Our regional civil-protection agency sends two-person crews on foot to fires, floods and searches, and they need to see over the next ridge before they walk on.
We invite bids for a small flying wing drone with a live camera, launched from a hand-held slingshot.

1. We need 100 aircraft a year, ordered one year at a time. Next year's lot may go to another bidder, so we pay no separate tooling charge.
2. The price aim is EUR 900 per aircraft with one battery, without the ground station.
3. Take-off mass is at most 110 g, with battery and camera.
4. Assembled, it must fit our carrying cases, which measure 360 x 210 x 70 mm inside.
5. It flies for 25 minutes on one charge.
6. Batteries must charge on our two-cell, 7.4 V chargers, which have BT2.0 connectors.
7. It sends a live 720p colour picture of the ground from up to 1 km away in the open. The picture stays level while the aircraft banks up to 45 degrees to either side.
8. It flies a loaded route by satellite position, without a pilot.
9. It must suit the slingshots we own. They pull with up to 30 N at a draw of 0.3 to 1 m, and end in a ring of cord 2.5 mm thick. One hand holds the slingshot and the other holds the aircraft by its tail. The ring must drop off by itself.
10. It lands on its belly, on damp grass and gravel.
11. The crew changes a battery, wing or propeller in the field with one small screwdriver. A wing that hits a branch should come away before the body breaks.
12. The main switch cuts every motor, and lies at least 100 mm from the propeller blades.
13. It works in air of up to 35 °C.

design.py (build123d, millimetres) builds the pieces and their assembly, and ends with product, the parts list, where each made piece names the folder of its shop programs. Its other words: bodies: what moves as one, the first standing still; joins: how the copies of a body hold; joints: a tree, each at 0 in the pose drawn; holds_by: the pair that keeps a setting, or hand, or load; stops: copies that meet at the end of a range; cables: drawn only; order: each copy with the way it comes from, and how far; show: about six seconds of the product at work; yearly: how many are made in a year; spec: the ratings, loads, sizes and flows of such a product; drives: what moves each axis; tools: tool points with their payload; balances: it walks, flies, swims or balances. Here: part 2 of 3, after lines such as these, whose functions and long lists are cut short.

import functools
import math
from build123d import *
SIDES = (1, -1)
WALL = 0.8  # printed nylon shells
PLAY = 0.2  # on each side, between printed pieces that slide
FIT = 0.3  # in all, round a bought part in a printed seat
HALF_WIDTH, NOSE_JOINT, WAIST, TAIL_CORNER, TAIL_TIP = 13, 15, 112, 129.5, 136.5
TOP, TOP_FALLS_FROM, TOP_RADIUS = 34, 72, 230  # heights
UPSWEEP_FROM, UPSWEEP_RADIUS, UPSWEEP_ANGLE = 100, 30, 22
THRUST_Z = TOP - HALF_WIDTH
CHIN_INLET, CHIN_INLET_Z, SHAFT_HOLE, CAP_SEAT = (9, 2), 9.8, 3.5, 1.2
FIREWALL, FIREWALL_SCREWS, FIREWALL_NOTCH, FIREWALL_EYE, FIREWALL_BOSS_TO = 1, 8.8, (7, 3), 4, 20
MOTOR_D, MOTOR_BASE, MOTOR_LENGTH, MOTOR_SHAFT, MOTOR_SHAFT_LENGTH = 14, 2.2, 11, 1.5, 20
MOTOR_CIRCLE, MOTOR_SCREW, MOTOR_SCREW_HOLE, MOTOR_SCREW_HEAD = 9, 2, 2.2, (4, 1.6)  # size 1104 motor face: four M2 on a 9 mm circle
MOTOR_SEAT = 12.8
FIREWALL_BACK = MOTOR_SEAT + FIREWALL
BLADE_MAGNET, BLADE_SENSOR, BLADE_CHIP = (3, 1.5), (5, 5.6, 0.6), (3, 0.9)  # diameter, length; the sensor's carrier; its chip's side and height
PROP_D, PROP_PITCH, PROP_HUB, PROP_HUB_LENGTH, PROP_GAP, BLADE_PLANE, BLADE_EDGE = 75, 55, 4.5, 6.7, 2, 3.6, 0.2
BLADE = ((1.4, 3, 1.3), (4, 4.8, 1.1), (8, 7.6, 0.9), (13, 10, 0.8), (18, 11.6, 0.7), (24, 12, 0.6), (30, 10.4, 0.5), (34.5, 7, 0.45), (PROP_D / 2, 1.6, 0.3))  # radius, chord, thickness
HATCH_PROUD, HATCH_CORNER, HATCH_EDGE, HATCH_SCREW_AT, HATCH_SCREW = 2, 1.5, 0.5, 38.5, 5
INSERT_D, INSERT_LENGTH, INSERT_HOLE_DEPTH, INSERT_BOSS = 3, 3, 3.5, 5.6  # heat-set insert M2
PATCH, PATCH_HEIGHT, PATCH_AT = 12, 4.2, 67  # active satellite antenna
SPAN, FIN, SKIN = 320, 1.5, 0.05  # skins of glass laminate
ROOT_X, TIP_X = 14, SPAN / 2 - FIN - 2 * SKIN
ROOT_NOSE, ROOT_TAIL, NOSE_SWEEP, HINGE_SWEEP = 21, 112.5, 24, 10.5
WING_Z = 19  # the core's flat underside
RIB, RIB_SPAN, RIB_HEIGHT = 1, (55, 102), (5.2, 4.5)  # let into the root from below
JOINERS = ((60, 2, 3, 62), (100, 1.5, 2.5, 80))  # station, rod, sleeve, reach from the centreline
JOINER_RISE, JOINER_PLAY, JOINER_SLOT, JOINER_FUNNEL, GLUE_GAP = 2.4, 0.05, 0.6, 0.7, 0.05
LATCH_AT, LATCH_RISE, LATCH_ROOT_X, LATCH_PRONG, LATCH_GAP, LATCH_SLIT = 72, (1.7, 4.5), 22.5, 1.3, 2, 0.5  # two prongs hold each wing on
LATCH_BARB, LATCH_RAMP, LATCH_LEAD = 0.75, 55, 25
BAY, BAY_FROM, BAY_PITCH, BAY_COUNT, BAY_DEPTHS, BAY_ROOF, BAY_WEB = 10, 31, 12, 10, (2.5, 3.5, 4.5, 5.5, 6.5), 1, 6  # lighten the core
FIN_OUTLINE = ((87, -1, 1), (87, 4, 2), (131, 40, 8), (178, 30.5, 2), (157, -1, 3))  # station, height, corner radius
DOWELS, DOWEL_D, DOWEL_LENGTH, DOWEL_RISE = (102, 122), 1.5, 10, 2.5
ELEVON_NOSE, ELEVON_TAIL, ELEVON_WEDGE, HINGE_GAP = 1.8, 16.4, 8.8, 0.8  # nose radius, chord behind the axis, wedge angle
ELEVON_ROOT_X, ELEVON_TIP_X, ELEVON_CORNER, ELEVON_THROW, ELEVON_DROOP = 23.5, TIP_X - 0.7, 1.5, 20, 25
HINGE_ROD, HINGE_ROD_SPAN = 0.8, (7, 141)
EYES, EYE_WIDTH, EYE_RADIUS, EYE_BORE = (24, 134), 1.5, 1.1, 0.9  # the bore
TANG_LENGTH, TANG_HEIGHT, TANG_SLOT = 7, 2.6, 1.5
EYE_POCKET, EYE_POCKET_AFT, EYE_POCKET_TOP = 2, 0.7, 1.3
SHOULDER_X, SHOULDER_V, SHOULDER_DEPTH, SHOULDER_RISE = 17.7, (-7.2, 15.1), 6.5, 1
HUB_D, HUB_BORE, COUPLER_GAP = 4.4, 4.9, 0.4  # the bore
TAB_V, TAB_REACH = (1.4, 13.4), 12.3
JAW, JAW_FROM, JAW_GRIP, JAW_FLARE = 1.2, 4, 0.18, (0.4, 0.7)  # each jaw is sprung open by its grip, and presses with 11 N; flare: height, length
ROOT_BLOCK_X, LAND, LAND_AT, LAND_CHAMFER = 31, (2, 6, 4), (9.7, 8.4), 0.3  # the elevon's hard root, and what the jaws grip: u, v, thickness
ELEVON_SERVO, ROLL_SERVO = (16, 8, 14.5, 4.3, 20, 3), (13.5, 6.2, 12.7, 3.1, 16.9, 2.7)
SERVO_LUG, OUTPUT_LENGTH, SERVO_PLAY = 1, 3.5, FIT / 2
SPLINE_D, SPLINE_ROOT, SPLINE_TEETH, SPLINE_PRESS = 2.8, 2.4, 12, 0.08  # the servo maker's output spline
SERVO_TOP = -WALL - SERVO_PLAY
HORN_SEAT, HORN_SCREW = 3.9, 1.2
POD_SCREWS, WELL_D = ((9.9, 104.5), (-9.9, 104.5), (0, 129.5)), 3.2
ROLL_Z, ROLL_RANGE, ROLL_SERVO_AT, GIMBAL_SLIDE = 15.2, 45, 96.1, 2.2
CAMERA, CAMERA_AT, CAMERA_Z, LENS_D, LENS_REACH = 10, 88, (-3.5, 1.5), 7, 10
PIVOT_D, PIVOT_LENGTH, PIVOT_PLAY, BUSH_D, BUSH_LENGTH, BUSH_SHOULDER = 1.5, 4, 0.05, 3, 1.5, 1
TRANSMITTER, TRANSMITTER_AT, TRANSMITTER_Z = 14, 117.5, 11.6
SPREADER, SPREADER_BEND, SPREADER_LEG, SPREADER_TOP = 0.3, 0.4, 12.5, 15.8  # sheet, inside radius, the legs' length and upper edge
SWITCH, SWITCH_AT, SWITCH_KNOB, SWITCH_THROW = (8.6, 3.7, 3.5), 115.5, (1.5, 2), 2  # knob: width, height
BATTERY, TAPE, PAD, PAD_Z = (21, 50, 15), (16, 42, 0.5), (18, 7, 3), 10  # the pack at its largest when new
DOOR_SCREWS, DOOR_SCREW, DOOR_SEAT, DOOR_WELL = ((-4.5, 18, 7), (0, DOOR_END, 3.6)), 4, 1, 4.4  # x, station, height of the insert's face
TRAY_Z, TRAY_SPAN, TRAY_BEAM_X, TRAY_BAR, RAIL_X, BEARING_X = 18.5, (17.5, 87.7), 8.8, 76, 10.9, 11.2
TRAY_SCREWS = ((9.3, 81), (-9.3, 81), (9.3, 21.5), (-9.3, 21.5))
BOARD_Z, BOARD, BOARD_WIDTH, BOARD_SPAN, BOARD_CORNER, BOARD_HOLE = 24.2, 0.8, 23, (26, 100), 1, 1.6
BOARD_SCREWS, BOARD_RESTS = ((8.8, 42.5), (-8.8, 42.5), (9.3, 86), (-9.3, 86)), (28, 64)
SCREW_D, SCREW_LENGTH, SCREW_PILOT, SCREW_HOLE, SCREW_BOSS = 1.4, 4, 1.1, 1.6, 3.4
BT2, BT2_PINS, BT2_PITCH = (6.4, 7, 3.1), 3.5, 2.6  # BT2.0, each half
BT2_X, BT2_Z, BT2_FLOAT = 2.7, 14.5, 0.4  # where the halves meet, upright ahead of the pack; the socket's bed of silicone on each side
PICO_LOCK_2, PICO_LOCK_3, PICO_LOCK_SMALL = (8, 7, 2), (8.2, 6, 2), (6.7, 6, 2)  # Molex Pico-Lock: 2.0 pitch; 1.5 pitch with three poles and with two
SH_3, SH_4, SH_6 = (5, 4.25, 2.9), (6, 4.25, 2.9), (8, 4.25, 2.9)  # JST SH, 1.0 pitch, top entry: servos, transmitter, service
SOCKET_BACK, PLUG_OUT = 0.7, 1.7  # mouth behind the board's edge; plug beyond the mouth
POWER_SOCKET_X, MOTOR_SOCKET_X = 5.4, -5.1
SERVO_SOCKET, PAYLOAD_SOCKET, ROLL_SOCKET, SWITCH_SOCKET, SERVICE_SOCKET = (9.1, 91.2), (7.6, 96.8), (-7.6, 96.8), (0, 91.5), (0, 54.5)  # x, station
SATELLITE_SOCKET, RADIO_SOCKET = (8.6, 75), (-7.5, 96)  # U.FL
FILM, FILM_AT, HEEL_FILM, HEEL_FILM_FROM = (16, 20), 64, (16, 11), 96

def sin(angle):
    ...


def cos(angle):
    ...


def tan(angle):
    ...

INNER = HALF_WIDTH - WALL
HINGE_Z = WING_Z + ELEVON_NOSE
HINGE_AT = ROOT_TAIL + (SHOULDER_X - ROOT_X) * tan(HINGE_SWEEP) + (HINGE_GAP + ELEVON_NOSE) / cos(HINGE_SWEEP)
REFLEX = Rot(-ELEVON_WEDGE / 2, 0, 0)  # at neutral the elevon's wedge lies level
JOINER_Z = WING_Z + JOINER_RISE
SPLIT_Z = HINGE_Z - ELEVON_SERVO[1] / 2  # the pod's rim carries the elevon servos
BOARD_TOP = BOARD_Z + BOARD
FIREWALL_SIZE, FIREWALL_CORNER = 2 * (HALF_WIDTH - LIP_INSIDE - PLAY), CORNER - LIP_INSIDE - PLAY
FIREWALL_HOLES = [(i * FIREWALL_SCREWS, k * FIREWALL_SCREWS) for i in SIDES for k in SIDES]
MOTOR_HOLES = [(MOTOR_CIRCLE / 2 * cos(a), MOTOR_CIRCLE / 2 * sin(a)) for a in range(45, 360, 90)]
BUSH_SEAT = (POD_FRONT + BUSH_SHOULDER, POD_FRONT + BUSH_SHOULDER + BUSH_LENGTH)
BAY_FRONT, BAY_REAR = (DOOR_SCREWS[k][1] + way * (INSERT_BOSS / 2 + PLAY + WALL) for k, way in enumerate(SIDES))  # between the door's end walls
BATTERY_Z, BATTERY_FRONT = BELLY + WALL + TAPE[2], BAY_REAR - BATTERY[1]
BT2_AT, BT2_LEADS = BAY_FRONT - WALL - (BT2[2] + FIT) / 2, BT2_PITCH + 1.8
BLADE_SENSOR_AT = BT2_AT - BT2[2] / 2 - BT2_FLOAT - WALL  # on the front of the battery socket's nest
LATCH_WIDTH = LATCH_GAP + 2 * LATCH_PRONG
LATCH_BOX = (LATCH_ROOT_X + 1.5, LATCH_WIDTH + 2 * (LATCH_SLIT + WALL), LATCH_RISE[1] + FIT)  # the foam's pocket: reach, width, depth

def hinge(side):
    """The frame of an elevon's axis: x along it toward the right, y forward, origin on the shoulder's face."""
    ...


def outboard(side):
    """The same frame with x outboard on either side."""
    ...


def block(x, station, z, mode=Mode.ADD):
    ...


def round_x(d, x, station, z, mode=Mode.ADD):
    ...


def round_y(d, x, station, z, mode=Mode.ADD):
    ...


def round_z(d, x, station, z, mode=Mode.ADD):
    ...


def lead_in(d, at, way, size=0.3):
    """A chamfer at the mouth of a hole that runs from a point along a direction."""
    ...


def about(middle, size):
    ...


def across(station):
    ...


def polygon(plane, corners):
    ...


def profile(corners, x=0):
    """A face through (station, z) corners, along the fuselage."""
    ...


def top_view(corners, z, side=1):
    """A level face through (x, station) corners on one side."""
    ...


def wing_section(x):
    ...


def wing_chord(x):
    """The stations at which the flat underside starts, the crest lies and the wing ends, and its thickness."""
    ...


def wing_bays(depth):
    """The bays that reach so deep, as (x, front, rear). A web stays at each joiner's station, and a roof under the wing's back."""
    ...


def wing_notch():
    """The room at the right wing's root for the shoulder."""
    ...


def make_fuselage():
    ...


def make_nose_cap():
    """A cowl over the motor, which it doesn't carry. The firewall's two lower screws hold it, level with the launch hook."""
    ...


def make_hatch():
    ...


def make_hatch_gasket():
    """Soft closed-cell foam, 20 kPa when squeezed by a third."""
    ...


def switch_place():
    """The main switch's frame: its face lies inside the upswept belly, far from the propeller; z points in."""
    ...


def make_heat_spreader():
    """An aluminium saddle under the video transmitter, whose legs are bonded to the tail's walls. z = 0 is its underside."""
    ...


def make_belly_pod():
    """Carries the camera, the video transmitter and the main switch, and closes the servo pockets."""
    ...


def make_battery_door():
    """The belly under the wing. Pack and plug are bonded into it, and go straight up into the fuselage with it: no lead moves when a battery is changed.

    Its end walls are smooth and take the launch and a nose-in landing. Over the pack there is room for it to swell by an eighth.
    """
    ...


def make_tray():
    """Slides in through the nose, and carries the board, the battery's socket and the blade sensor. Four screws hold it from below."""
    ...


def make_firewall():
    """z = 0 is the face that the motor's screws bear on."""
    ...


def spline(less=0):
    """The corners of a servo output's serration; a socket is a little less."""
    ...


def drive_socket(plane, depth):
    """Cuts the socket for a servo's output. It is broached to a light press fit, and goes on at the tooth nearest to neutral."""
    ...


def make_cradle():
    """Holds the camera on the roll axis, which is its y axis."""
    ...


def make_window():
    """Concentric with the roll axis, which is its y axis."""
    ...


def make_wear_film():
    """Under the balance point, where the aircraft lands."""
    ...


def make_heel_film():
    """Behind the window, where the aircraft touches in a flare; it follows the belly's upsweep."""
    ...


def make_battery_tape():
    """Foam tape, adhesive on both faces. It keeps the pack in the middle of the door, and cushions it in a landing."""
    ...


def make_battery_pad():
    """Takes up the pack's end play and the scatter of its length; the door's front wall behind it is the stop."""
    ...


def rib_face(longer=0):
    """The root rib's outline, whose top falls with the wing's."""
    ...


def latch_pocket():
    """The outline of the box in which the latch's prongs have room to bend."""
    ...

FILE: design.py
def sleeve_groove(sleeve, reach):
    """The groove in the core's underside that takes a joiner's sleeve."""
    with BuildPart() as groove:
        with BuildSketch(Plane.XZ):
            with Locations((reach / 2, JOINER_RISE)):
                SlotCenterToCenter(reach, sleeve)
                Rectangle(2 * reach, sleeve, align=(Align.CENTER, Align.MIN), mode=Mode.INTERSECT)
        revolve(axis=Axis((0, 0, JOINER_RISE), (1, 0, 0)))
        with BuildSketch(Plane.XY.offset(JOINER_RISE)):
            with Locations((reach / 2, 0)):
                SlotCenterToCenter(reach, sleeve)
        extrude(amount=-JOINER_RISE)
    return groove.part


def spar_filler(sleeve, reach):
    """Fills the groove under a sleeve, flush for the skin, and closes its end. It sets while the sleeves of all panels sit on the pins of one jig."""
    with BuildPart() as filler:
        add(sleeve_groove(sleeve, reach))
        block((-sleeve, reach), about(0, 2 * sleeve), (0, TOP), Mode.SUBTRACT)
        block((ROOT_X + RIB, reach), about(0, sleeve), (0, JOINER_RISE - 0.5))
        round_x(sleeve - GLUE_GAP, (0, reach), 0, JOINER_RISE, Mode.SUBTRACT)
    return filler.part


def make_wing_skin():
    """Closes the core's bays, grooves and slots from below.  Turned over, it serves the left wing."""
    (root_flat, _, root_tail, _), (tip_flat, _, tip_tail, _) = map(wing_chord, (ROOT_X, TIP_X))
    with BuildPart() as skin:
        with BuildSketch():
            Polygon((ROOT_X, -root_flat), (ROOT_X, -root_tail), (TIP_X, -tip_tail), (TIP_X, -tip_flat), align=None)
            add(wing_notch(), mode=Mode.SUBTRACT)
        extrude(amount=SKIN)
    return skin.part


@functools.cache
def make_right_wing():
    """The flat underside is z = 0, and is closed by a skin. The glass cloth laid over its nose and back is a coat, not a piece."""
    with BuildPart() as rebate:  # takes the root rib
        with BuildSketch():
            with Locations((ROOT_X, -sum(RIB_SPAN) / 2)):
                SlotCenterToCenter(RIB_SPAN[1] - RIB_SPAN[0], 2 * RIB, rotation=90)
        extrude(amount=TOP)
        extrude(rib_face(2 * RIB), 2 * RIB, both=True, mode=Mode.INTERSECT)
        extrude(latch_pocket(), LATCH_BOX[2])
    with BuildPart() as wing:
        loft([wing_section(ROOT_X), wing_section(TIP_X)], ruled=True)
        extrude(wing_notch(), TOP, both=True, mode=Mode.SUBTRACT)
        add(rebate.part, mode=Mode.SUBTRACT)
        add([sleeve_groove(sleeve, reach).moved(Pos(0, -station)) for station, _, sleeve, reach in JOINERS], mode=Mode.SUBTRACT)
        for depth in BAY_DEPTHS:
            with BuildSketch():
                for x, front, rear in wing_bays(depth):
                    with Locations((x, -(front + rear) / 2)):
                        SlotOverall(rear - front, BAY, rotation=90)
            extrude(amount=depth, mode=Mode.SUBTRACT)
        with BuildSketch():  # slots of the hinge eyes
            for u in EYES:
                with Locations(Pos(0, 0, -HINGE_Z) * hinge(1) * Pos(u, HINGE_GAP + ELEVON_NOSE)):
                    SlotCenterToCenter(2 * TANG_LENGTH, TANG_SLOT, rotation=90)
        extrude(amount=TANG_HEIGHT, mode=Mode.SUBTRACT)
        for station in DOWELS:
            round_x(DOWEL_D + GLUE_GAP, (SPAN / 2 - DOWEL_LENGTH - 0.5, TIP_X), station, DOWEL_RISE, Mode.SUBTRACT)
    return wing.part


def make_left_wing():
    return mirror(make_right_wing(), Plane.YZ)


@functools.cache
def make_right_rib():
    """Ties both sleeves at the root, stops the wing on the fuselage's side and latches it inside that same wall; the latch lets go in a crash."""
    low, high = LATCH_RISE
    inner, outer = LATCH_GAP / 2, LATCH_WIDTH / 2
    foot = INNER + PLAY / 2 / tan(LATCH_RAMP)
    crest = foot - LATCH_BARB / tan(LATCH_RAMP)
    tip = crest - PLAY - (LATCH_BARB + FIT) / tan(LATCH_LEAD)
    prong = [(LATCH_ROOT_X, inner), (LATCH_ROOT_X, outer), (foot, outer), (crest, outer + LATCH_BARB), (crest - PLAY, outer + LATCH_BARB), (tip, outer - FIT), (tip, inner)]
    with BuildPart() as rib:
        extrude(latch_pocket(), high)
        block((0, ROOT_X), RIB_SPAN, (0, high), Mode.SUBTRACT)
        extrude(rib_face(), RIB, dir=(1, 0, 0))
        block((ROOT_X, LATCH_ROOT_X), about(LATCH_AT, LATCH_WIDTH + 2 * LATCH_SLIT), (low - LATCH_SLIT, TOP), Mode.SUBTRACT)
        block((ROOT_X + RIB, LATCH_ROOT_X), about(LATCH_AT, LATCH_WIDTH + 2 * LATCH_SLIT), (0, low), Mode.SUBTRACT)
        for way in SIDES:
            extrude(top_view([(x, LATCH_AT + way * s) for x, s in prong], low), high - low, dir=(0, 0, 1))
        for station, rod, sleeve, _ in JOINERS:  # a boss with a funnel for the joiner, and a shoulder for the sleeve
            round_x(sleeve + 2 * WALL, (HALF_WIDTH, ROOT_X), station, JOINER_RISE)
            round_x(sleeve + PLAY, (ROOT_X, ROOT_X + RIB), station, JOINER_RISE, Mode.SUBTRACT)
            round_x(rod + FIT, (HALF_WIDTH, ROOT_X), station, JOINER_RISE, Mode.SUBTRACT)
            lead_in(rod + FIT, (HALF_WIDTH, -station, JOINER_RISE), (1, 0, 0), JOINER_FUNNEL - FIT / 2)
    return rib.part


def make_left_rib():
    return mirror(make_right_rib(), Plane.YZ)


def fin_sheet(thickness):
    """x is the station, y the height over the wing's underside."""
    with BuildPart() as sheet:
        with BuildSketch() as outline:
            Polygon(*[corner[:2] for corner in FIN_OUTLINE[::-1]], align=None)
            for station, height, radius in FIN_OUTLINE:
                fillet(outline.vertices().sort_by_distance((station, height, 0))[0], radius)
            with Locations([(station, DOWEL_RISE) for station in DOWELS]):
                Circle((DOWEL_D + GLUE_GAP) / 2, mode=Mode.SUBTRACT)
        extrude(amount=thickness)
    return sheet.part


def make_fin():
    """The core between two skins; its bare edges take water-based paint."""
    return fin_sheet(FIN)


def make_fin_skin():
    return fin_sheet(SKIN)


def along_hinge(x, v):
    """The u at which a line parallel to the centreline passes v."""
    return (x - SHOULDER_X + v * sin(HINGE_SWEEP)) / cos(HINGE_SWEEP)


def elevon_outline(span, ahead=2 * ELEVON_NOSE, tail=ELEVON_TAIL):
    """Between two distances from the centreline; the elevon's own trailing corners are round."""
    with BuildSketch() as outline:
        ends = ((span[0], -ahead), (span[0], tail), (span[1], tail), (span[1], -ahead))
        Polygon(*[(along_hinge(x, v), -v) for x, v in ends], align=None)
        corners = outline.vertices().group_by(Axis.Y)[0].sort_by(Axis.X)
        fillet([corner for corner, x in zip(corners, span) if x != ROOT_BLOCK_X], ELEVON_CORNER)
    return outline.sketch


def elevon_top(v):
    return (ELEVON_NOSE - v * sin(ELEVON_WEDGE)) / cos(ELEVON_WEDGE)


def elevon_blank(span):
    """A length of the elevon's section. x is the hinge axis, and the flat underside lies level."""
    length = along_hinge(TIP_X, ELEVON_TAIL)
    crest = ELEVON_NOSE * sin(ELEVON_WEDGE)
    with BuildPart() as blank:
        with BuildSketch(Plane.YZ):
            with BuildLine():
                Polyline((0, -ELEVON_NOSE), (-ELEVON_TAIL, -ELEVON_NOSE), (-ELEVON_TAIL, elevon_top(ELEVON_TAIL)), (-crest, elevon_top(crest)))
                ThreePointArc((-crest, elevon_top(crest)), (ELEVON_NOSE, 0), (0, -ELEVON_NOSE))
            make_face()
        extrude(amount=length, dir=(1, 0, 0))
        extrude(elevon_outline(span), 2 * ELEVON_NOSE, both=True, mode=Mode.INTERSECT)
    return blank.part


def rod_slit():
    """Cuts the slit of the hinge rod into the elevon's nose."""
    block((0, along_hinge(TIP_X, ELEVON_TAIL)), (-2 * ELEVON_NOSE, HINGE_ROD / 2), about(0, HINGE_ROD), Mode.SUBTRACT)


def make_elevon_root():
    """The elevon's hard inner end, under both skins. The fork grips its two parallel lands, which the wing's end play can't wedge. One piece serves both sides."""
    (wide, long, thick), (u, v) = LAND, LAND_AT
    with BuildPart() as lands:
        with BuildSketch():
            with Locations((u, -v)):
                SlotOverall(long, wide, rotation=90)
        extrude(amount=thick / 2, both=True)
        chamfer(lands.faces().filter_by(Axis.Z).edges(), LAND_CHAMFER)
    with BuildPart() as root:
        add(elevon_blank((ELEVON_ROOT_X, ROOT_BLOCK_X)).moved(REFLEX))
        add(lands.part)
        rod_slit()
    return root.part


@functools.cache
def make_right_elevon():
    """The core between two skins; its bare edges take water-based paint."""
    with BuildPart() as elevon:
        add(elevon_blank((ROOT_BLOCK_X, ELEVON_TIP_X)))
        rod_slit()
        with BuildSketch(Plane.XY.offset(EYE_POCKET_TOP)):  # pockets of the hinge eyes
            with Locations([(u, 2 - EYE_POCKET_AFT) for u in EYES]):
                SlotCenterToCenter(4, EYE_POCKET, rotation=90)
        extrude(amount=-2 * ELEVON_NOSE, mode=Mode.SUBTRACT)
    return elevon.part


def make_left_elevon():
    return mirror(make_right_elevon(), Plane.YZ)


def make_elevon_skin():
    """One on each face makes the elevon a closed box, which 6 N mm twists by about 1 degree."""
    with BuildPart() as skin:
        with BuildSketch():
            add(elevon_outline((ELEVON_ROOT_X, ELEVON_TIP_X), 0, ELEVON_TAIL - 0.1))
            with Locations((0, -LAND_AT[1])):  # clears the root's land
                RectangleRounded(2 * (LAND_AT[0] + FIT) + LAND[0], LAND[1] + 2 * FIT, LAND[0] / 2 + FIT, mode=Mode.SUBTRACT)
        extrude(amount=SKIN)
    return skin.part


def make_hinge_eye():
    """Bonded into the wing's trailing edge; x is the hinge axis. Its heel stops the elevon's droop, so that the elevon can't pass under its fork."""
    edge, top = -HINGE_GAP - ELEVON_NOSE, TANG_HEIGHT - ELEVON_NOSE
    heel = -ELEVON_NOSE * sin(ELEVON_DROOP - ELEVON_WEDGE / 2)
    with BuildPart() as eye:
        round_x(2 * EYE_RADIUS, about(0, EYE_WIDTH), 0, 0)
        tang = [(0, 0.5), (edge, 0.5), (edge, top), (edge - TANG_LENGTH, top), (edge - TANG_LENGTH, -ELEVON_NOSE), (heel, -ELEVON_NOSE), (heel, -0.5), (0, -0.5)]
        extrude(profile(tang), EYE_WIDTH / 2, both=True)
        round_x(EYE_BORE, about(0, EYE_WIDTH), 0, 0, Mode.SUBTRACT)
    return eye.part


def make_coupler():
    """A fork on the servo's output, whose two sprung jaws grip the lands of the elevon's root; x is the hinge axis. One piece serves both sides."""
    front, rear = TAB_V
    radius, root, gap = (rear - front) / 2, ELEVON_ROOT_X - 0.3, LAND[2] / 2 - JAW_GRIP
    bevel = (-HUB_D / 2 * sin(35), HUB_D / 2 * cos(35))
    outboard_of_root = polygon(Plane.XY, [(along_hinge(root, 0), 0), (along_hinge(root, rear + 1), -rear - 1), (2 * TAB_REACH, -rear - 1), (2 * TAB_REACH, 0)])
    with BuildPart() as flare:  # lead-in round the jaws' ends
        height, length = JAW_FLARE
        with BuildSketch(Plane.XZ):
            Polygon((radius - 2 * length, -height), (radius + length, -height), (radius + length, 2 * height), align=None)
        revolve(axis=Axis.Z)
        block((-2 * radius, 0), about(0, 4 * radius), about(0, 6 * height), Mode.SUBTRACT)
    upper = flare.part.moved(Pos(TAB_REACH - radius, -front - radius, gap))
    with BuildPart() as slot:  # behind the hub it runs on inboard, which gives the jaws their length
        block((0, TAB_REACH + 1), (0, rear + 1), (-gap, gap))
        add([upper, upper.mirror(Plane.XY)])
        extrude(outboard_of_root, HUB_D, both=True, mode=Mode.INTERSECT)
        with BuildSketch(across(HUB_D / 2)):
            with Locations((JAW_FROM, 0)):
                RectangleRounded(TAB_REACH, 2 * gap, 1, align=(Align.MIN, Align.CENTER))
        extrude(amount=rear)
    with BuildPart() as coupler:
        outside = gap + JAW
        body = [bevel, (front, outside), (rear, outside), (rear, -outside), (front, -outside), (bevel[0], -bevel[1])]
        extrude(profile(body, COUPLER_GAP), TAB_REACH, dir=(1, 0, 0))
        round_x(HUB_D, (SERVO_TOP + PLAY, TAB_REACH), 0, 0)
        with BuildSketch() as outline:
            Polygon((-1, HUB_D), (-1, -rear), (TAB_REACH - radius, -rear), (TAB_REACH - radius, -front), (along_hinge(root, front), -front), (along_hinge(root, -HUB_D), HUB_D), align=None)
            with Locations((TAB_REACH - radius, -front - radius)):
                Circle(radius)
        extrude(amount=HUB_D, both=True, mode=Mode.INTERSECT)
        add(slot.part, mode=Mode.SUBTRACT)
        # socket and screw seat
        drive_socket(Plane.YZ.offset(SERVO_TOP + PLAY), OUTPUT_LENGTH - PLAY)
        round_x(HORN_SCREW + 0.2, (0, HORN_SEAT), 0, 0, Mode.SUBTRACT)
        round_x(2.6, (HORN_SEAT, along_hinge(ELEVON_ROOT_X, 2)), 0, 0, Mode.SUBTRACT)
    return coupler.part


def make_autopilot():
    """The one board, bare: main switch, speed controller and converters in front; processor, sensors, satellite receiver and radio behind."""
    front, rear = BOARD_SPAN
    with BuildPart() as blank:
        with BuildSketch():
            RectangleRounded(BOARD_WIDTH, rear - front, BOARD_CORNER)
            with Locations([(x, (front + rear) / 2 - station) for x, station in BOARD_SCREWS]):
                Circle(BOARD_HOLE / 2, mode=Mode.SUBTRACT)
        extrude(amount=BOARD)
    return blank.part


# Bought pieces

def make_propeller():
    """y is its axis, and y = 0 the hub's rear face; it turns clockwise seen from behind. The blades are flat behind and arched in front."""
    with BuildPart() as propeller:
        round_y(PROP_HUB, 0, (-PROP_HUB_LENGTH, 0), 0)
        fillet(propeller.edges().filter_by(GeomType.CIRCLE), 0.4)
        sections = []
        for radius, chord, thick in BLADE:
            pitch = math.degrees(math.atan(PROP_PITCH / (2 * math.pi * radius)))
            place = Plane((radius, BLADE_PLANE, 0), x_dir=(0, sin(pitch), -cos(pitch)), z_dir=(1, 0, 0))
            rear, front, low, high = -chord / 2, chord / 2, -thick / 2, BLADE_EDGE - thick / 2
            sides = (((rear, low), (front, low)), ((front, low), (front, high)), ((front, high), (chord / 6, 1.5 * thick - BLADE_EDGE), (rear, high)), ((rear, high), (rear, low)))
            sections.append(Face(Wire([Edge.make_bezier(*map(place.from_local_coords, side)) for side in sides])))
        blade = loft(sections, mode=Mode.PRIVATE)
        add([blade, blade.rotate(Axis.Y, 180)])
        round_y(MOTOR_SHAFT - 0.02, 0, (-PROP_HUB_LENGTH + 1, 0), 0, Mode.SUBTRACT)  # pressed on the shaft
    return propeller.part


def make_motor_stator():
    """Base, bearing tube and nine wound teeth; z points forward from the mounting face."""
    with BuildPart() as stator:
        round_z(MOTOR_D, 0, 0, (0, MOTOR_BASE))
        round_z(5, 0, 0, (MOTOR_BASE, MOTOR_LENGTH - 2))
        with PolarLocations(0, 9):
            block((2, 5.1), about(0, 1.6), (3.6, 8.6))
            block((4.9, 5.35), about(0, 2.6), (4.1, 8.1))
        round_z(MOTOR_SHAFT + 0.03, 0, 0, (0, MOTOR_LENGTH), Mode.SUBTRACT)
        round_z(3.6, 0, 0, (0, 0.8), Mode.SUBTRACT)
        for x, y in MOTOR_HOLES:
            round_z(MOTOR_SCREW, x, y, (0, MOTOR_BASE), Mode.SUBTRACT)
    return stator.part


def make_motor_rotor():
    """Bell with twelve magnets, and the shaft with its circlip."""
    rim = MOTOR_BASE + 0.6
    with BuildPart() as rotor:
        round_z(MOTOR_D, 0, 0, (rim, MOTOR_LENGTH))
        chamfer(rotor.edges().sort_by(Axis.Z)[-1], 0.8)
        round_z(MOTOR_D - 1, 0, 0, (rim, MOTOR_LENGTH - 1.2), Mode.SUBTRACT)
        with PolarLocations(0, 12):
            block((5.7, 6.6), about(0, 2.2), (4, 8.2))
        with PolarLocations(0, 6):
            round_z(2.6, 4, 0, (MOTOR_LENGTH - 1.2, MOTOR_LENGTH), Mode.SUBTRACT)
        round_z(3, 0, 0, (MOTOR_LENGTH - 1.95, MOTOR_LENGTH))
        round_z(MOTOR_SHAFT, 0, 0, (0, MOTOR_SHAFT_LENGTH))
        round_z(3, 0, 0, (0.4, 0.75))
    return rotor.part


def make_blade_magnet():
    """Magnetised across; z = 0 is the face on the shaft's rear end. Its field at the compass, about 2 microtesla at 80 mm, averages out as it turns."""
    diameter, length = BLADE_MAGNET
    with BuildPart() as magnet:
        round_z(diameter, 0, 0, (-length, 0))
    return magnet.part


def make_blade_sensor():
    """z = 0 is the back of its carrier; the chip looks along z at the magnet, between the heads of the motor's screws."""
    (width, height, thick), (chip, high) = BLADE_SENSOR, BLADE_CHIP
    with BuildPart() as sensor:
        block(about(0, width), about(0, height), (0, thick))
        block(about(0, chip), about(0, chip), (thick, thick + high))
    return sensor.part


def servo_case(size, near_lug=True):
    """x is the output's axis and x = 0 the top of the case, whose long end points to -y. The lug at the near end may be nipped off."""
    length, width, height, output, span, lug = size
    with BuildPart() as case:
        block((-height, 0), (-output, length - output), about(0, width))
        fillet(case.edges().filter_by(Axis.X), 0.6)
        near, far = about(length / 2 - output, span)
        block((-lug - SERVO_LUG, -lug), (near if near_lug else 0, far), about(0, width - 2))
        round_x(SPLINE_D + 0.06, (-3, 0), 0, 0, Mode.SUBTRACT)
    return case.part


def servo_output(length):
    with BuildPart() as output:
        round_x(SPLINE_D, (-2.95, PLAY), 0, 0)
        extrude(polygon(Plane.YZ, spline()), length, dir=(1, 0, 0))
        round_x(0.9, (-1, length), 0, 0, Mode.SUBTRACT)
    return output.part


def make_battery():
    """Two 752048 cells, one on the other, with their protection circuit."""
    with BuildPart() as battery:
        Box(*BATTERY, align=(Align.CENTER, Align.CENTER, Align.MIN))
        fillet(battery.edges().filter_by(Axis.Y), 2)
        chamfer(battery.faces().filter_by(Axis.Y).edges(), 0.6)
    return battery.part


def make_camera():
    """Looks down its z axis; the origin lies on the roll axis."""
    with BuildPart() as camera:
        block(about(0, CAMERA), about(0, CAMERA), CAMERA_Z)
        fillet(camera.edges().filter_by(Axis.Z), 0.8)
        round_z(LENS_D, 0, 0, (-LENS_REACH, CAMERA_Z[0]))  # M7 lens
        with Locations((0, 0, -LENS_REACH)):
            Cone(2.8, 1.2, 0.8, align=(Align.CENTER, Align.CENTER, Align.MIN), mode=Mode.SUBTRACT)
    return camera.part


def make_transmitter():
    with BuildPart() as transmitter:
        block(about(0, TRANSMITTER), about(0, TRANSMITTER), (0, BOARD))
        block(about(0, TRANSMITTER - 2), (-3.5, 6), (BOARD, 3))  # screening can
        for side in SIDES:  # sockets of the camera's and the autopilot's lead
            block((side * 3.2, side * 6.8), (-TRANSMITTER / 2, -4), (BOARD, 2.6))
    return transmitter.part


def make_satellite_antenna():
    """A ceramic patch on its own ground plane; amplifier and filter lie in the can below."""
    with BuildPart() as patch:
        block(about(0, PATCH), about(0, PATCH), (-2, 0))
        chamfer(patch.edges().filter_by(Axis.Z), 1)
        block(about(0, PATCH), about(0, PATCH), (-2.6, -2))
        block(about(0, PATCH - 1), about(0, PATCH - 1), (-PATCH_HEIGHT, -2.6))
    return patch.part


def make_switch():
    """Its face is z = 0; the terminals stand on its back."""
    (long, wide, high), knob = SWITCH, SWITCH_KNOB[0]
    with BuildPart() as case:
        block(about(0, long), about(0, wide), (0, high))
        block(about(0, knob + SWITCH_THROW), about(0, knob + 0.1), (0, 1), Mode.SUBTRACT)
        block(about(0, knob + SWITCH_THROW + 1), about(0, knob + 1), (0.4, 1.05), Mode.SUBTRACT)
        for x in (-2.5, 0, 2.5):
            block(about(x, 0.5), about(0, 0.3), (high, high + 1))
    return case.part


def make_switch_slider():
    knob, proud = SWITCH_KNOB
    with BuildPart() as slider:
        block(about(0, knob), about(0, knob), (-proud, 1))
        chamfer(slider.faces().sort_by(Axis.Z)[0].edges(), 0.2)
        block(about(0, knob + 0.9), about(0, knob + 0.9), (0.45, 1))
    return slider.part

def make_battery_plug():
    """BT2.0, on the battery; its mouth's middle is the origin and faces aft. Two chamfers key it."""
    width, depth, height = BT2
    with BuildPart() as housing:
        block(about(0, width), (-depth, 0), about(0, height))
        chamfer(housing.edges().filter_by(Axis.Y).group_by(Axis.Z)[-1], 0.8)
        for side in SIDES:
            round_y(2, side * BT2_PITCH / 2, (-BT2_PINS - 0.5, 0), 0, Mode.SUBTRACT)
    return housing.part


def make_battery_socket():
    """BT2.0, on the board's pigtail; its two sprung pins point forward."""
    width, depth, height = BT2
    with BuildPart() as housing:
        block(about(0, width), (0, depth), about(0, height))
        chamfer(housing.edges().filter_by(Axis.Y).group_by(Axis.Z)[-1], 0.8)
        for side in SIDES:
            round_y(2.04, side * BT2_PITCH / 2, (-BT2_PINS, 0), 0)
    return housing.part


def socket(size):
    """The mouth's middle stands on the origin and faces +y. A rib in the roof keys the plug."""
    width, depth, height = size
    with BuildPart() as housing:
        block(about(0, width), (0, depth), (0, height))
        block(about(0, width - 1), (0, depth - 1), (0.3, height - 0.3), Mode.SUBTRACT)
        block(about(1, 0.5), (0, depth - 1), (height - 0.7, height))
    return housing.part


def plug(size):
    width, depth, height = size
    with BuildPart() as housing:
        block(about(0, width - 1 + 0.04), (0, depth - 1), (0.3, height - 0.3))  # friction lock
        block(about(1, 0.6), (0, depth - 1), (height - 0.75, height), Mode.SUBTRACT)
        block(about(0, width - 0.4), (-PLUG_OUT, 0), (0.2, height - 0.1))
    return housing.part


def make_antenna_socket():
    """U.FL"""
    with BuildPart() as housing:
        block(about(0, 2.6), about(0, 2.6), (0, 0.4))
        round_z(2, 0, 0, (0.4, 1.25))
    return housing.part


def make_antenna_plug():
    """U.FL; the lead leaves toward +y."""
    with BuildPart() as housing:
        round_z(2.6, 0, 0, (0.4, 2.3))
        block(about(0, 1.3), (-3, 0), (1.1, 2.3))
        round_z(1.96, 0, 0, (0.4, 1.25), Mode.SUBTRACT)
    return housing.part


def rod(d, x, bore=0):
    """Pultruded carbon along x. A rod is chamfered at both ends, and a tube in both mouths."""
    with BuildPart() as stock:
        round_x(d, x, 0, 0)
        if bore:
            round_x(bore, x, 0, 0, Mode.SUBTRACT)
            for end, way in zip(x, SIDES):
                lead_in(bore, (end, 0, 0), (way, 0, 0), 0.2)
        else:
            chamfer(stock.edges().filter_by(GeomType.CIRCLE), d / 5)
    return stock.part


def pan_screw(d, length, head, high, point):
    """Cross-recessed pan head on z = 0; point: the length and end diameter of its tip."""
    with BuildPart() as screw:
        with BuildSketch(Plane.XZ):
            with BuildLine():
                Polyline((0.3 * head, high), (0, high), (0, -length), (point[1] / 2, -length), (d / 2, point[0] - length), (d / 2, 0), (head / 2, 0), (head / 2, 0.45 * high))
                ThreePointArc((head / 2, 0.45 * high), (0.43 * head, 0.8 * high), (0.3 * head, high))
            make_face()
        revolve(axis=Axis.Z)
        for angle in (0, 90):
            recess = polygon(Plane.XZ, [(-0.27 * head, high), (0.27 * head, high), (0.08 * head, 0.25 * high), (-0.08 * head, 0.25 * high)])
            extrude(recess.rotate(Axis.Z, angle), d / 8, both=True, mode=Mode.SUBTRACT)
    return screw.part


def make_insert():
    with BuildPart() as insert:
        round_z(INSERT_D, 0, 0, (-INSERT_LENGTH, 0))
        round_z(MOTOR_SCREW, 0, 0, (-INSERT_LENGTH, 0), Mode.SUBTRACT)
    return insert.part


def make_pivot_bush():
    with BuildPart() as bush:
        round_z(BUSH_D, 0, 0, (0, BUSH_LENGTH))
        round_z(PIVOT_D + PIVOT_PLAY, 0, 0, (0, BUSH_LENGTH), Mode.SUBTRACT)
        chamfer(bush.edges().filter_by(GeomType.CIRCLE), 0.1)
    return bush.part


def make_pivot_pin():
    with BuildPart() as pin:
        round_z(PIVOT_D, 0, 0, (0, PIVOT_LENGTH))
        chamfer(pin.edges().filter_by(GeomType.CIRCLE), 0.15)
    return pin.part


def at(x, station, z, turn=(0, 0, 0)):
    return Location((x, -station, z), turn)


def front_mouth(x):
    """The place of a socket on the board's front edge."""
    return at(x, BOARD_SPAN[0] + SOCKET_BACK, BOARD_TOP)


def upright_mouth(size, x, station, up, turn=0):
    """The place of a socket that stands on the board's top (1) or hangs under it (-1)."""
    _, depth, thickness = size
    return at(x, station, BOARD_TOP + depth if up > 0 else BOARD_Z - depth, (0, 0, turn)) * Rot(90 * up, 0, 0) * Pos(0, 0, -thickness / 2)


def skin_place(side, z):
    """A flat skin that lies between z and z + SKIN; the left one is the right one turned over."""
    return Pos(0, 0, z) if side > 0 else Pos(0, 0, z + SKIN) * Rot(0, 180, 0)


def fin_place(x):
    """A sheet of a fin, whose right face lies at x."""
    return Plane((x, 0, WING_Z), x_dir=(0, -1, 0), z_dir=(-1, 0, 0)).location


FORWARD, AFT = (-90, 0, 0), (90, 0, 0)  # turns that lay a piece's z axis fore and aft
FIREWALL_PLACE = at(0, FIREWALL_BACK, THRUST_Z, AFT)
MOTOR_PLACE = at(0, MOTOR_SEAT, THRUST_Z, FORWARD)
ROLL_SERVO_PLACE = Plane((0, -ROLL_SERVO_AT, ROLL_Z), x_dir=(0, 1, 0), z_dir=(1, 0, 0)).location
BT2_PLACE = at(BT2_X, BT2_AT, BT2_Z, FORWARD)
POWER_MOUTH, MOTOR_MOUTH = front_mouth(POWER_SOCKET_X), front_mouth(MOTOR_SOCKET_X)
SERVO_MOUTHS = [*(upright_mouth(SH_3, side * SERVO_SOCKET[0], SERVO_SOCKET[1], -1, 90 * side) for side in SIDES), upright_mouth(SH_3, *ROLL_SOCKET, -1)]
PAYLOAD_MOUTH, SERVICE_MOUTH = upright_mouth(SH_4, *PAYLOAD_SOCKET, -1), upright_mouth(SH_6, *SERVICE_SOCKET, 1)
SWITCH_MOUTH = at(*SWITCH_SOCKET, BOARD_Z, (180, 0, 0))  # under the board, open aft
ANTENNA_PLACES = [at(*SATELLITE_SOCKET, BOARD_TOP), at(*RADIO_SOCKET, BOARD_TOP, (0, 0, 180))]
FIN_FACES = (SPAN / 2, -TIP_X)

if __name__ == "__main__":
    screw, long_screw = (pan_screw(SCREW_D, length, 2.7, 1.16, (1.12, 0.3)) for length in (SCREW_LENGTH, SCREW_LENGTH + 1))
    horn_screw = pan_screw(HORN_SCREW, SCREW_LENGTH, 2.3, 1, (0.96, 0.2))
    motor_screw, door_screw, hatch_screw = (pan_screw(MOTOR_SCREW, length, *MOTOR_SCREW_HEAD, (0.24, 1.5)) for length in (3, DOOR_SCREW, HATCH_SCREW))
    joiners = [rod(d, about(0, 2 * reach - 1)) for _, d, _, reach in JOINERS]
    # The tubes are drawn a film of glue under their size outside
    sleeves = [rod(sleeve - GLUE_GAP, (ROOT_X, reach), d + JOINER_PLAY) for _, d, sleeve, reach in JOINERS]
    guides = [rod(sleeve - GLUE_GAP, about(0, 2 * (HALF_WIDTH - PLAY)), d + JOINER_PLAY) for _, d, sleeve, _ in JOINERS]
    fillers = [spar_filler(sleeve, reach) for _, _, sleeve, reach in JOINERS]
    hinge_rod, dowel = rod(HINGE_ROD, HINGE_ROD_SPAN), rod(DOWEL_D, (SPAN / 2 - DOWEL_LENGTH, SPAN / 2))
    fin, eye, coupler, elevon_root, insert = make_fin(), make_hinge_eye(), make_coupler(), make_elevon_root(), make_insert()
    wing_skin, fin_skin, elevon_skin = make_wing_skin(), make_fin_skin(), make_elevon_skin()
    elevon_case, elevon_output = servo_case(ELEVON_SERVO), servo_output(OUTPUT_LENGTH)
    servo_socket, servo_plug = socket(SH_3), plug(SH_3)
    antenna_socket, antenna_plug = make_antenna_socket(), make_antenna_plug()
    elevon_faces = ((REFLEX, -ELEVON_NOSE - SKIN), (REFLEX.inverse(), ELEVON_NOSE))
    assembly = Compound(children=[
        Location() * make_fuselage(),  # Fuselage-1
        Location() * make_nose_cap(),  # Nose cap-1
        Location() * make_hatch(),  # Hatch-1
        Location() * make_hatch_gasket(),  # Hatch gasket-1
        Location() * make_belly_pod(),  # Belly pod-1
        Location() * make_tray(),  # Tray-1
        *[at(x, station, TRAY_Z - WALL, (180, 0, 0)) * screw for x, station in TRAY_SCREWS],  # Tray screw
        *[place * insert for place in (at(0, HATCH_SCREW_AT, TOP), *(at(*boss, (180, 0, 0)) for boss in DOOR_SCREWS))],  # Insert
        at(0, HATCH_SCREW_AT, TOP + HATCH_PROUD) * hatch_screw,  # Hatch screw-1
        at(0, FILM_AT, 0) * make_wear_film(),  # Wear film-1
        Location() * make_heel_film(),  # Heel film-1
        *[at(x, station, SPLIT_Z - WALL, (180, 0, 0)) * screw for x, station in POD_SCREWS],  # Pod screw
        FIREWALL_PLACE * make_firewall(),  # Firewall-1
        *[at(x, MOTOR_SEAT, THRUST_Z + z, FORWARD) * screw for x, z in FIREWALL_HOLES if z > 0],  # Firewall screw
        *[at(x, MOTOR_SEAT - CAP_SEAT, THRUST_Z + z, FORWARD) * long_screw for x, z in FIREWALL_HOLES if z < 0],  # Cap screw
        *[FIREWALL_PLACE * Pos(*place) * motor_screw for place in MOTOR_HOLES],  # Motor screw
        MOTOR_PLACE * make_motor_stator(),  # Motor stator-1
        MOTOR_PLACE * make_motor_rotor(),  # Motor rotor-1
        MOTOR_PLACE * make_blade_magnet(),  # Blade magnet-1
        at(0, BLADE_SENSOR_AT, THRUST_Z, FORWARD) * make_blade_sensor(),  # Blade sensor-1
        at(0, -PROP_GAP, THRUST_Z) * make_propeller(),  # Propeller-1
        Location() * make_battery_door(),  # Battery door-1
        *[at(x, station, z - DOOR_SEAT, (180, 0, 0)) * door_screw for x, station, z in DOOR_SCREWS],  # Door screw
        at(0, BAY_FRONT, PAD_Z, AFT) * make_battery_pad(),  # Battery pad-1
        at(0, BAY_REAR - BATTERY[1] / 2, BATTERY_Z - TAPE[2]) * make_battery_tape(),  # Battery tape-1
        at(0, BAY_REAR - BATTERY[1] / 2, BATTERY_Z) * make_battery(),  # Battery-1
        BT2_PLACE * make_battery_plug(),  # Battery plug-1
        BT2_PLACE * make_battery_socket(),  # Battery socket-1
        at(0, sum(BOARD_SPAN) / 2, BOARD_Z) * make_autopilot(),  # Autopilot-1
        *[at(x, station, BOARD_TOP) * screw for x, station in BOARD_SCREWS],  # Board screw
        POWER_MOUTH * socket(PICO_LOCK_2),  # Power socket-1
        POWER_MOUTH * plug(PICO_LOCK_2),  # Power plug-1
        MOTOR_MOUTH * socket(PICO_LOCK_3),  # Motor socket-1
        MOTOR_MOUTH * plug(PICO_LOCK_3),  # Motor plug-1
        *[place * servo_socket for place in SERVO_MOUTHS],  # Servo socket
        *[place * servo_plug for place in SERVO_MOUTHS],  # Servo plug
        PAYLOAD_MOUTH * socket(SH_4),  # Payload socket-1
        PAYLOAD_MOUTH * plug(SH_4),  # Payload plug-1
        SWITCH_MOUTH * socket(PICO_LOCK_SMALL),  # Switch socket-1
        SWITCH_MOUTH * plug(PICO_LOCK_SMALL),  # Switch plug-1
        SERVICE_MOUTH * socket(SH_6),  # Service socket-1
        *[place * antenna_socket for place in ANTENNA_PLACES],  # Antenna socket
        *[place * antenna_plug for place in ANTENNA_PLACES],  # Antenna plug
        at(0, PATCH_AT, TOP + HATCH_PROUD - WALL) * make_satellite_antenna(),  # Satellite antenna-1
        at(0, CAMERA_AT, ROLL_Z) * make_window(),  # Window-1
        at(0, 0, ROLL_Z) * make_cradle(),  # Cradle-1
        at(0, CAMERA_AT, ROLL_Z) * make_camera(),  # Camera-1
        at(0, BUSH_SEAT[0], ROLL_Z, AFT) * make_pivot_bush(),  # Pivot bush-1
        at(0, BUSH_SEAT[0], ROLL_Z, AFT) * make_pivot_pin(),  # Pivot pin-1
        ROLL_SERVO_PLACE * servo_case(ROLL_SERVO, near_lug=False),  # Roll servo-1
        ROLL_SERVO_PLACE * servo_output(2.8),  # Roll servo output-1
        at(0, 0, TRANSMITTER_Z - SPREADER) * make_heat_spreader(),  # Heat spreader-1
        at(0, TRANSMITTER_AT, TRANSMITTER_Z) * make_transmitter(),  # Video transmitter-1
        switch_place() * make_switch(),  # Main switch-1
        switch_place() * Pos(-SWITCH_THROW / 2, 0) * make_switch_slider(),  # Main switch slider-1
        *[outboard(side) * Pos(SERVO_TOP, 0) * elevon_case for side in SIDES],  # Elevon servo
        *[outboard(side) * Pos(SERVO_TOP, 0) * elevon_output for side in SIDES],  # Elevon servo output
        *[outboard(side) * coupler for side in SIDES],  # Coupler
        *[outboard(side) * Pos(HORN_SEAT, 0) * Rot(0, 90, 0) * horn_screw for side in SIDES],  # Coupler screw
        at(0, JOINERS[0][0], JOINER_Z) * guides[0],  # Front guide-1
        at(0, JOINERS[1][0], JOINER_Z) * guides[1],  # Rear guide-1
        at(0, JOINERS[0][0], JOINER_Z) * joiners[0],  # Front joiner-1
        at(0, JOINERS[1][0], JOINER_Z) * joiners[1],  # Rear joiner-1
        *[at(0, JOINERS[0][0], JOINER_Z, (0, 0, turn)) * sleeves[0] for turn in (0, 180)],  # Front sleeve
        *[at(0, JOINERS[1][0], JOINER_Z, (0, 0, turn)) * sleeves[1] for turn in (0, 180)],  # Rear sleeve
        *[at(0, JOINERS[0][0], WING_Z, (0, 0, turn)) * fillers[0] for turn in (0, 180)],  # Front filler
        *[at(0, JOINERS[1][0], WING_Z, (0, 0, turn)) * fillers[1] for turn in (0, 180)],  # Rear filler
        at(0, 0, WING_Z) * make_right_wing(),  # Right wing-1
        at(0, 0, WING_Z) * make_left_wing(),  # Left wing-1
        *[skin_place(side, WING_Z - SKIN) * wing_skin for side in SIDES],  # Wing skin
        at(0, 0, WING_Z) * make_right_rib(),  # Right rib-1
        at(0, 0, WING_Z) * make_left_rib(),  # Left rib-1
        *[at(0, station, WING_Z + DOWEL_RISE, (0, 0, turn)) * dowel for turn in (0, 180) for station in DOWELS],  # Fin dowel
        *[fin_place(x - SKIN) * fin for x in FIN_FACES],  # Fin
        *[fin_place(x - inward) * fin_skin for x in FIN_FACES for inward in (0, SKIN + FIN)],  # Fin skin
        hinge(1) * REFLEX * make_right_elevon(),  # Right elevon-1
        hinge(-1) * REFLEX * make_left_elevon(),  # Left elevon-1
        *[outboard(side) * elevon_root for side in SIDES],  # Elevon root
        *[hinge(side) * tilt * skin_place(side, z) * elevon_skin for side in SIDES for tilt, z in elevon_faces],  # Elevon skin
        *[outboard(side) * hinge_rod for side in SIDES],  # Hinge rod
        *[hinge(side) * Pos(side * u, 0) * eye for side in SIDES for u in EYES],  # Hinge eye
    ])

GREY = "#9aabb8 paint"


def made(folder, material, finish, **more):
    return {"folder": folder, "material": material, "finish": finish, **more}


def bought(name, material, finish, grams, **more):
    return {"bought": name, "material": material, "finish": finish, "grams": grams, **more}


def copies(name, *numbers):
    return [f"{name}-{n}" for n in numbers]


def put(names, way, travel, **more):
    return {"put": [names] if isinstance(names, str) else names, "from": list(way), "travel": travel, **more}


def hinge_way(side, u, v):
    """A direction in an elevon's frame: u outboard, v aft."""
    return [side * (u * cos(HINGE_SWEEP) - v * sin(HINGE_SWEEP)), -u * sin(HINGE_SWEEP) - v * cos(HINGE_SWEEP), 0]


def wing_joins(hand, n):
    wing, elevon, root, pair = f"{hand} wing-1", f"{hand} elevon-1", f"Elevon root-{n}", (2 * n - 1, 2 * n)
    in_wing = [f"{hand} rib-1", f"Wing skin-{n}", *(f"{place} {kind}-{n}" for place in ("Front", "Rear") for kind in ("sleeve", "filler")),
               *copies("Fin dowel", *pair), *copies("Hinge eye", *pair), f"Fin skin-{n + 1}"]
    return [*([piece, wing, "glue"] for piece in in_wing), *([skin, f"Fin-{n}", "glue"] for skin in copies("Fin skin", *pair)),
            *([piece, core, "glue"] for piece in (f"Hinge rod-{n}", *copies("Elevon skin", *pair)) for core in (elevon, root)), [root, elevon, "glue"],
            [f"{hand} rib-1", "Fuselage-1", "snap"], [f"Coupler-{n}", root, "clamp"],
            [f"Coupler-{n}", f"Elevon servo output-{n}", "press"], [f"Elevon servo-{n}", "Fuselage-1", "glue"]]


def wing_steps(hand, n, side):
    out, first, second = [side, 0, 0], 2 * n - 1, 2 * n
    flap = [{"put": [f"{hand} elevon-1"]}, put(f"Elevon root-{n}", [-side, 0, 0], 10), put(f"Elevon skin-{first}", DOWN, 5), put(f"Elevon skin-{second}", UP, 5)]
    elevon = [{"put": [f"Hinge rod-{n}"]}, put(f"Hinge eye-{first}", hinge_way(side, -1, 0), 25), put(f"Hinge eye-{second}", hinge_way(side, 1, 0), 15),
              {"group": f"{hand} sandwich", "steps": flap}, put(f"@{hand} sandwich", hinge_way(side, 0, 1)[:2] + [tan(ELEVON_WEDGE / 2)], 10)]
    fin = [{"put": [f"Fin-{n}"]}, put(f"Fin skin-{first}", (1, 0, 0), 5), put(f"Fin skin-{second}", (-1, 0, 0), 5)]
    wing = [{"put": [f"{hand} wing-1"]}, put([f"Front sleeve-{n}", f"Rear sleeve-{n}"], DOWN, 10), put(f"{hand} rib-1", [-side, 0, 0], 15),
            {"put": [f"Front filler-{n}", f"Rear filler-{n}"], "in_place": "poured"},
            {"group": f"{hand} elevon", "steps": elevon}, put(f"@{hand} elevon", DOWN, 10), put(f"Wing skin-{n}", DOWN, 5),
            put(copies("Fin dowel", first, second), out, 15), {"group": f"{hand} fin", "steps": fin}, put(f"@{hand} fin", out, 10)]
    return [{"group": f"{hand} panel", "steps": wing}, put(f"@{hand} panel", out, 75)]


def lead(d, finish, *points):
    """A cable through (x, station, z, direction) points, with the body's name last where it isn't the airframe."""
    return {"d": d, "finish": finish, "through": [[body[0] if body else "airframe", [x, -station, z], list(way)] for x, station, z, way, *body in points]}


def laid(d, finish, *corners):
    """A cable from one (x, station, z) corner to the next, bent at three diameters."""
    way = FilletPolyline(*[(x, -station, z) for x, station, z in corners], radius=3 * d).wire()
    count = math.ceil(way.length / (2 * d))
    return {"d": d, "finish": finish, "through": [["airframe", list(way @ (k / count)), list(way % (k / count))] for k in range(count + 1)]}


def motor_wire(k):
    """The k-th phase wire, from the motor's base through the firewall's left notch to its plug. Motor and board are both screwed to the fuselage, so it never moves."""
    z, notch = THRUST_Z - k, FIREWALL_NOTCH[1] / 2 - FIREWALL_SIZE / 2
    return lead(0.7, "black rubber", (-MOTOR_D / 2, MOTOR_SEAT - MOTOR_BASE / 2, z, (-1, 0, 0)), (notch, FIREWALL_BACK + 0.4, z, BACK),
                (MOTOR_SOCKET_X + 1.5 * k, POWER_PLUG_AT, POWER_PLUG_Z, BACK))


def battery_lead(side, finish):
    """One core from the pack's front end to the foot of its plug; both are bonded into the door."""
    x = BT2_X + side * BT2_PITCH / 2
    return lead(1.1, finish, (x, BATTERY_FRONT, BATTERY_Z + 3, FORE), (x, BT2_AT, BT2_Z - BT2[1], UP))


def pigtail(side, finish):
    """One core from the battery's socket to the board; both are fast on the tray."""
    return lead(1.1, finish, (BT2_X + side * BT2_PITCH / 2, BT2_AT, BT2_Z + BT2[1], UP), (POWER_SOCKET_X + side, POWER_PLUG_AT, POWER_PLUG_Z, BACK))


def servo_lead(side):
    """From an elevon servo's front end, in a bight with 25 mm of slack, to its plug under the board."""
    (x0, y0, _), (x1, y1, _) = (hinge_way(side, SERVO_TOP - ELEVON_SERVO[2] + 2, -ELEVON_SERVO[3] - ahead) for ahead in (0, 4))
    x, station = side * SERVO_SOCKET[0], SERVO_SOCKET[1]
    return laid(0.8, "orange rubber", (side * SHOULDER_X + x0, HINGE_AT - y0, HINGE_Z), (side * SHOULDER_X + x1, HINGE_AT - y1, HINGE_Z),
                (side * 6.6, 104, 3.5), (side * 9.6, 98, 3.5), (x, 97, 14), (x, station, 14), (x, station, LOW_PLUG_Z))


def up_to_plug(place, z):
    """The last corners of a lead that rises to a plug under the board."""
    return (*place, z), (*place, LOW_PLUG_Z)


UP, DOWN, FORE, BACK = (0, 0, 1), (0, 0, -1), (0, 1, 0), (0, -1, 0)
POWER_PLUG_AT, POWER_PLUG_Z = BOARD_SPAN[0] + SOCKET_BACK - PLUG_OUT, BOARD_TOP + PICO_LOCK_2[2] / 2
LOW_PLUG_Z, ANTENNA_PLUG_Z = BOARD_Z - SH_3[1] - PLUG_OUT, BOARD_TOP + 1.7
SWITCH_PLUG_AT, SWITCH_PLUG_Z = SWITCH_SOCKET[1] + PLUG_OUT, BOARD_Z - PICO_LOCK_SMALL[2] / 2
TRANSMITTER_FRONT, TRANSMITTER_PLUG_Z = TRANSMITTER_AT - TRANSMITTER / 2, TRANSMITTER_Z + 1.7
PATCH_LEAD_Z = TOP + HATCH_PROUD - WALL - PATCH_HEIGHT + 0.6
SWITCH_IN, SWITCH_BACK = (0, sin(UPSWEEP_ANGLE), cos(UPSWEEP_ANGLE)), (switch_place() * Pos(0, 0, SWITCH[2] + 1)).position
MOTOR = f"brushless outrunner motor 1104 for aeroplanes, 4300 rpm/V, 7.4 V 4 A, with the long shaft {MOTOR_SHAFT} x {MOTOR_SHAFT_LENGTH} in two ball bearings"
SERVO = "sub-micro servo 2.2 g, 5 V 0.3 A, coreless motor, 250:1, 25 mN m at stall, spline 2.8 x 12 teeth"
SMALL_SERVO = "sub-micro servo 1.7 g, 5 V 0.15 A, coreless motor, 200:1, 7 mN m at stall, spline 2.8 x 12 teeth"
MAIN_SWITCH = "sealed subminiature slide switch with detent, 12 V 0.1 A"
FILLER, LAMINATE = "potting resin, epoxy with microballoons, 0.5 g/cm3", "phenolic laminate"
TAPPING = f"TAPPING {SCREW_D}x{SCREW_LENGTH}"
TOP_SOCKETS, LOW_SOCKETS = ["Power socket-1", "Motor socket-1", "Service socket-1", *copies("Antenna socket", 1, 2)], ["Payload socket-1", "Switch socket-1", *copies("Servo socket", 1, 2, 3)]

product = {
    "name": "Flying wing drone",
    "yearly": 100,
    "balances": True,
    "pieces": {
        "Fuselage": made("fuselage", "PA12", GREY),
        "Nose cap": made("nose_cap", "PA12", GREY),
        "Hatch": made("hatch", "PA12", GREY),
        "Hatch gasket": made("hatch_gasket", "foam", "dark grey foam"),
        "Belly pod": made("belly_pod", "PA12", GREY),
        "Tray": made("tray", "PA12", "white plastic"),
        "Firewall": made("firewall", LAMINATE, "#b8a46a plastic"),
        "Wear film": made("wear_film", "PET", "clear"),
        "Heel film": made("heel_film", "PET", "clear"),
        "Battery door": made("battery_door", "PA12", GREY),
        "Battery tape": made("battery_tape", "foam", "dark grey foam"),
        "Battery pad": made("battery_pad", "foam", "dark grey foam"),
        "Window": made("window", "PC", "clear"),
        "Heat spreader": made("heat_spreader", "aluminium 1050-H14", "aluminium"),
        "Cradle": made("cradle", "PA12", "white plastic"),
        "Right wing": made("right_wing", "foam", GREY),
        "Left wing": made("left_wing", "foam", GREY),
        "Wing skin": made("wing_skin", LAMINATE, GREY),
        "Right rib": made("right_rib", "PA12", "black plastic"),
        "Left rib": made("left_rib", "PA12", "black plastic"),
        "Fin": made("fin", "foam", GREY),
        "Fin skin": made("fin_skin", LAMINATE, GREY),
        "Right elevon": made("right_elevon", "foam", GREY),
        "Left elevon": made("left_elevon", "foam", GREY),
        "Elevon root": made("elevon_root", "PA12", GREY),
        "Elevon skin": made("elevon_skin", LAMINATE, GREY),
        "Hinge eye": made("hinge_eye", "PC", "white plastic"),
        "Coupler": made("coupler", "PA12", GREY, flexible=True),  # a spring clip, with jaws 1.2 thick
        "Autopilot": made("autopilot", "FR4", "black plastic"),
        "Motor stator": bought(MOTOR, "copper", "copper", 3.1, threads=[{"male": False, "d": MOTOR_SCREW, "pitch": 0.4, "from": [x, y, 0], "to": [x, y, MOTOR_BASE]} for x, y in MOTOR_HOLES]),
        "Motor rotor": bought(MOTOR, "steel", "blackened steel", 2.4),
        "Blade magnet": bought("neodymium magnet 3 x 1.5, magnetised across, nickel-plated", "steel", "tin", 0.08),
        "Blade sensor": bought("magnetic angle sensor 3 x 3 x 0.9 on a carrier 5 x 5.6 x 0.6, pulse-width output, 3.3 V 12 mA", "FR4", "black plastic", 0.05),
        "Propeller": bought("two-blade propeller 75 x 55, push-on, 1.5 mm bore", "PA6", "black plastic", 0.7),
        "Elevon servo": bought(SERVO, "ABS", "#20242c plastic", 2.15),
        "Elevon servo output": bought(SERVO, "acetal (POM)", "white plastic", 0.05),
        "Roll servo": bought(SMALL_SERVO, "ABS", "#20242c plastic", 1.65),
        "Roll servo output": bought(SMALL_SERVO, "acetal (POM)", "white plastic", 0.05),
        "Battery": bought("lithium polymer battery 2S 7.4 V 700 mAh 10 C, with protection circuit, balancer and thermistor", "lithium polymer", "#2a5caa plastic", 34),
        "Camera": bought("camera module 720p, 10 x 10, M7 lens, 3.3 V 0.3 W", "ABS", "black plastic", 1.5),
        "Video transmitter": bought("video transmitter module 5.8 GHz 100 mW with data input, 5 V 1 W", "FR4", "tin", 1.6),
        "Satellite antenna": bought("active ceramic patch antenna 12 x 12 x 4.2 on its own ground plane, GNSS L1, with amplifier and SAW filter, 3.3 V 5 mA", "ceramic", "#d8c8a8 plastic", 1.9),
        "Main switch": bought(MAIN_SWITCH, "PA6", "black plastic", 0.25),
        "Main switch slider": bought(MAIN_SWITCH, "acetal (POM)", "black plastic", 0.02),
        "Battery plug": bought("BT2.0 battery connector, female half, 2 poles, 9 A", "PA6", "white plastic", 0.25),
        "Battery socket": bought("BT2.0 battery connector, male half, 2 poles, 9 A", "PA6", "white plastic", 0.25),
        "Power socket": bought("Molex Pico-Lock 205338-0002 socket, 2 poles, 6.5 A", "PA6", "black plastic", 0.15),
        "Power plug": bought("Molex Pico-Lock 2.0 plug, 2 poles, 6.5 A", "PA6", "red plastic", 0.08),
        "Motor socket": bought("Molex Pico-Lock 504050-0391 socket, 3 poles, 3.5 A", "PA6", "black plastic", 0.13),
        "Motor plug": bought("Molex Pico-Lock 1.5 plug, 3 poles, 3.5 A", "PA6", "black plastic", 0.07),
        "Service socket": bought("JST BM06B-SRSS socket, 6 poles, Pixhawk Debug Mini", "PA6", "#e8e0c8 plastic", 0.1),
        "Servo socket": bought("JST BM03B-SRSS socket, 3 poles, 1 A", "PA6", "#e8e0c8 plastic", 0.07),
        "Servo plug": bought("JST SHR-03V plug, 3 poles, 1 A", "PA6", "white plastic", 0.03),
        # One pole wider than the servos', so that the transmitter's lead can't change places with one of theirs; the fourth pole is empty
        "Payload socket": bought("JST BM04B-SRSS socket, 4 poles, 1 A", "PA6", "#e8e0c8 plastic", 0.08),
        "Payload plug": bought("JST SHR-04V plug, 4 poles, 1 A", "PA6", "white plastic", 0.04),
        "Switch socket": bought("Molex Pico-Lock 504050-0291 socket, 2 poles, 3.5 A", "PA6", "black plastic", 0.11),
        "Switch plug": bought("Molex Pico-Lock 1.5 plug, 2 poles, 3.5 A", "PA6", "black plastic", 0.05),
        "Antenna socket": bought("U.FL coaxial socket", "brass", "gold", 0.02),
        "Antenna plug": bought("U.FL coaxial plug", "brass", "gold", 0.04),
        "Front joiner": bought("pultruded carbon rod 2 x 123", "carbon fibre", "black plastic", 0.6),
        "Rear joiner": bought("pultruded carbon rod 1.5 x 159", "carbon fibre", "black plastic", 0.44),
        "Front guide": bought("pultruded carbon tube 3 x 2.05 x 25.6", "carbon fibre", "black plastic", 0.14),
        "Rear guide": bought("pultruded carbon tube 2.5 x 1.55 x 25.6", "carbon fibre", "black plastic", 0.12),
        "Front sleeve": bought("pultruded carbon tube 3 x 2.05 x 48", "carbon fibre", "black plastic", 0.27),
        "Rear sleeve": bought("pultruded carbon tube 2.5 x 1.55 x 66", "carbon fibre", "black plastic", 0.3),
        "Front filler": bought(FILLER, "resin", "white plastic", 0.07),
        "Rear filler": bought(FILLER, "resin", "white plastic", 0.09),
        "Hinge rod": bought("pultruded carbon rod 0.8 x 134", "carbon fibre", "black plastic", 0.1),
        "Fin dowel": bought("pultruded carbon rod 1.5 x 10", "carbon fibre", GREY, 0.03),  # bought black, and painted with the fin
        "Pivot bush": bought(f"oiled sintered bronze bush {PIVOT_D} x {BUSH_D} x {BUSH_LENGTH}", "sintered bronze", "bronze", 0.05),
        "Insert": {"bought": f"INSERT M2x{INSERT_LENGTH}"},
        "Hatch screw": {"bought": f"ISO7045 M2x{HATCH_SCREW}", "finish": "stainless steel"},
        "Door screw": {"bought": f"ISO7045 M2x{DOOR_SCREW}", "finish": "stainless steel"},
        "Motor screw": {"bought": "ISO7045 M2x3", "finish": "stainless steel"},  # austenitic, for the blade sensor's sake
        "Pod screw": {"bought": TAPPING},
        "Firewall screw": {"bought": TAPPING},
        "Cap screw": {"bought": f"TAPPING {SCREW_D}x{SCREW_LENGTH + 1}"},
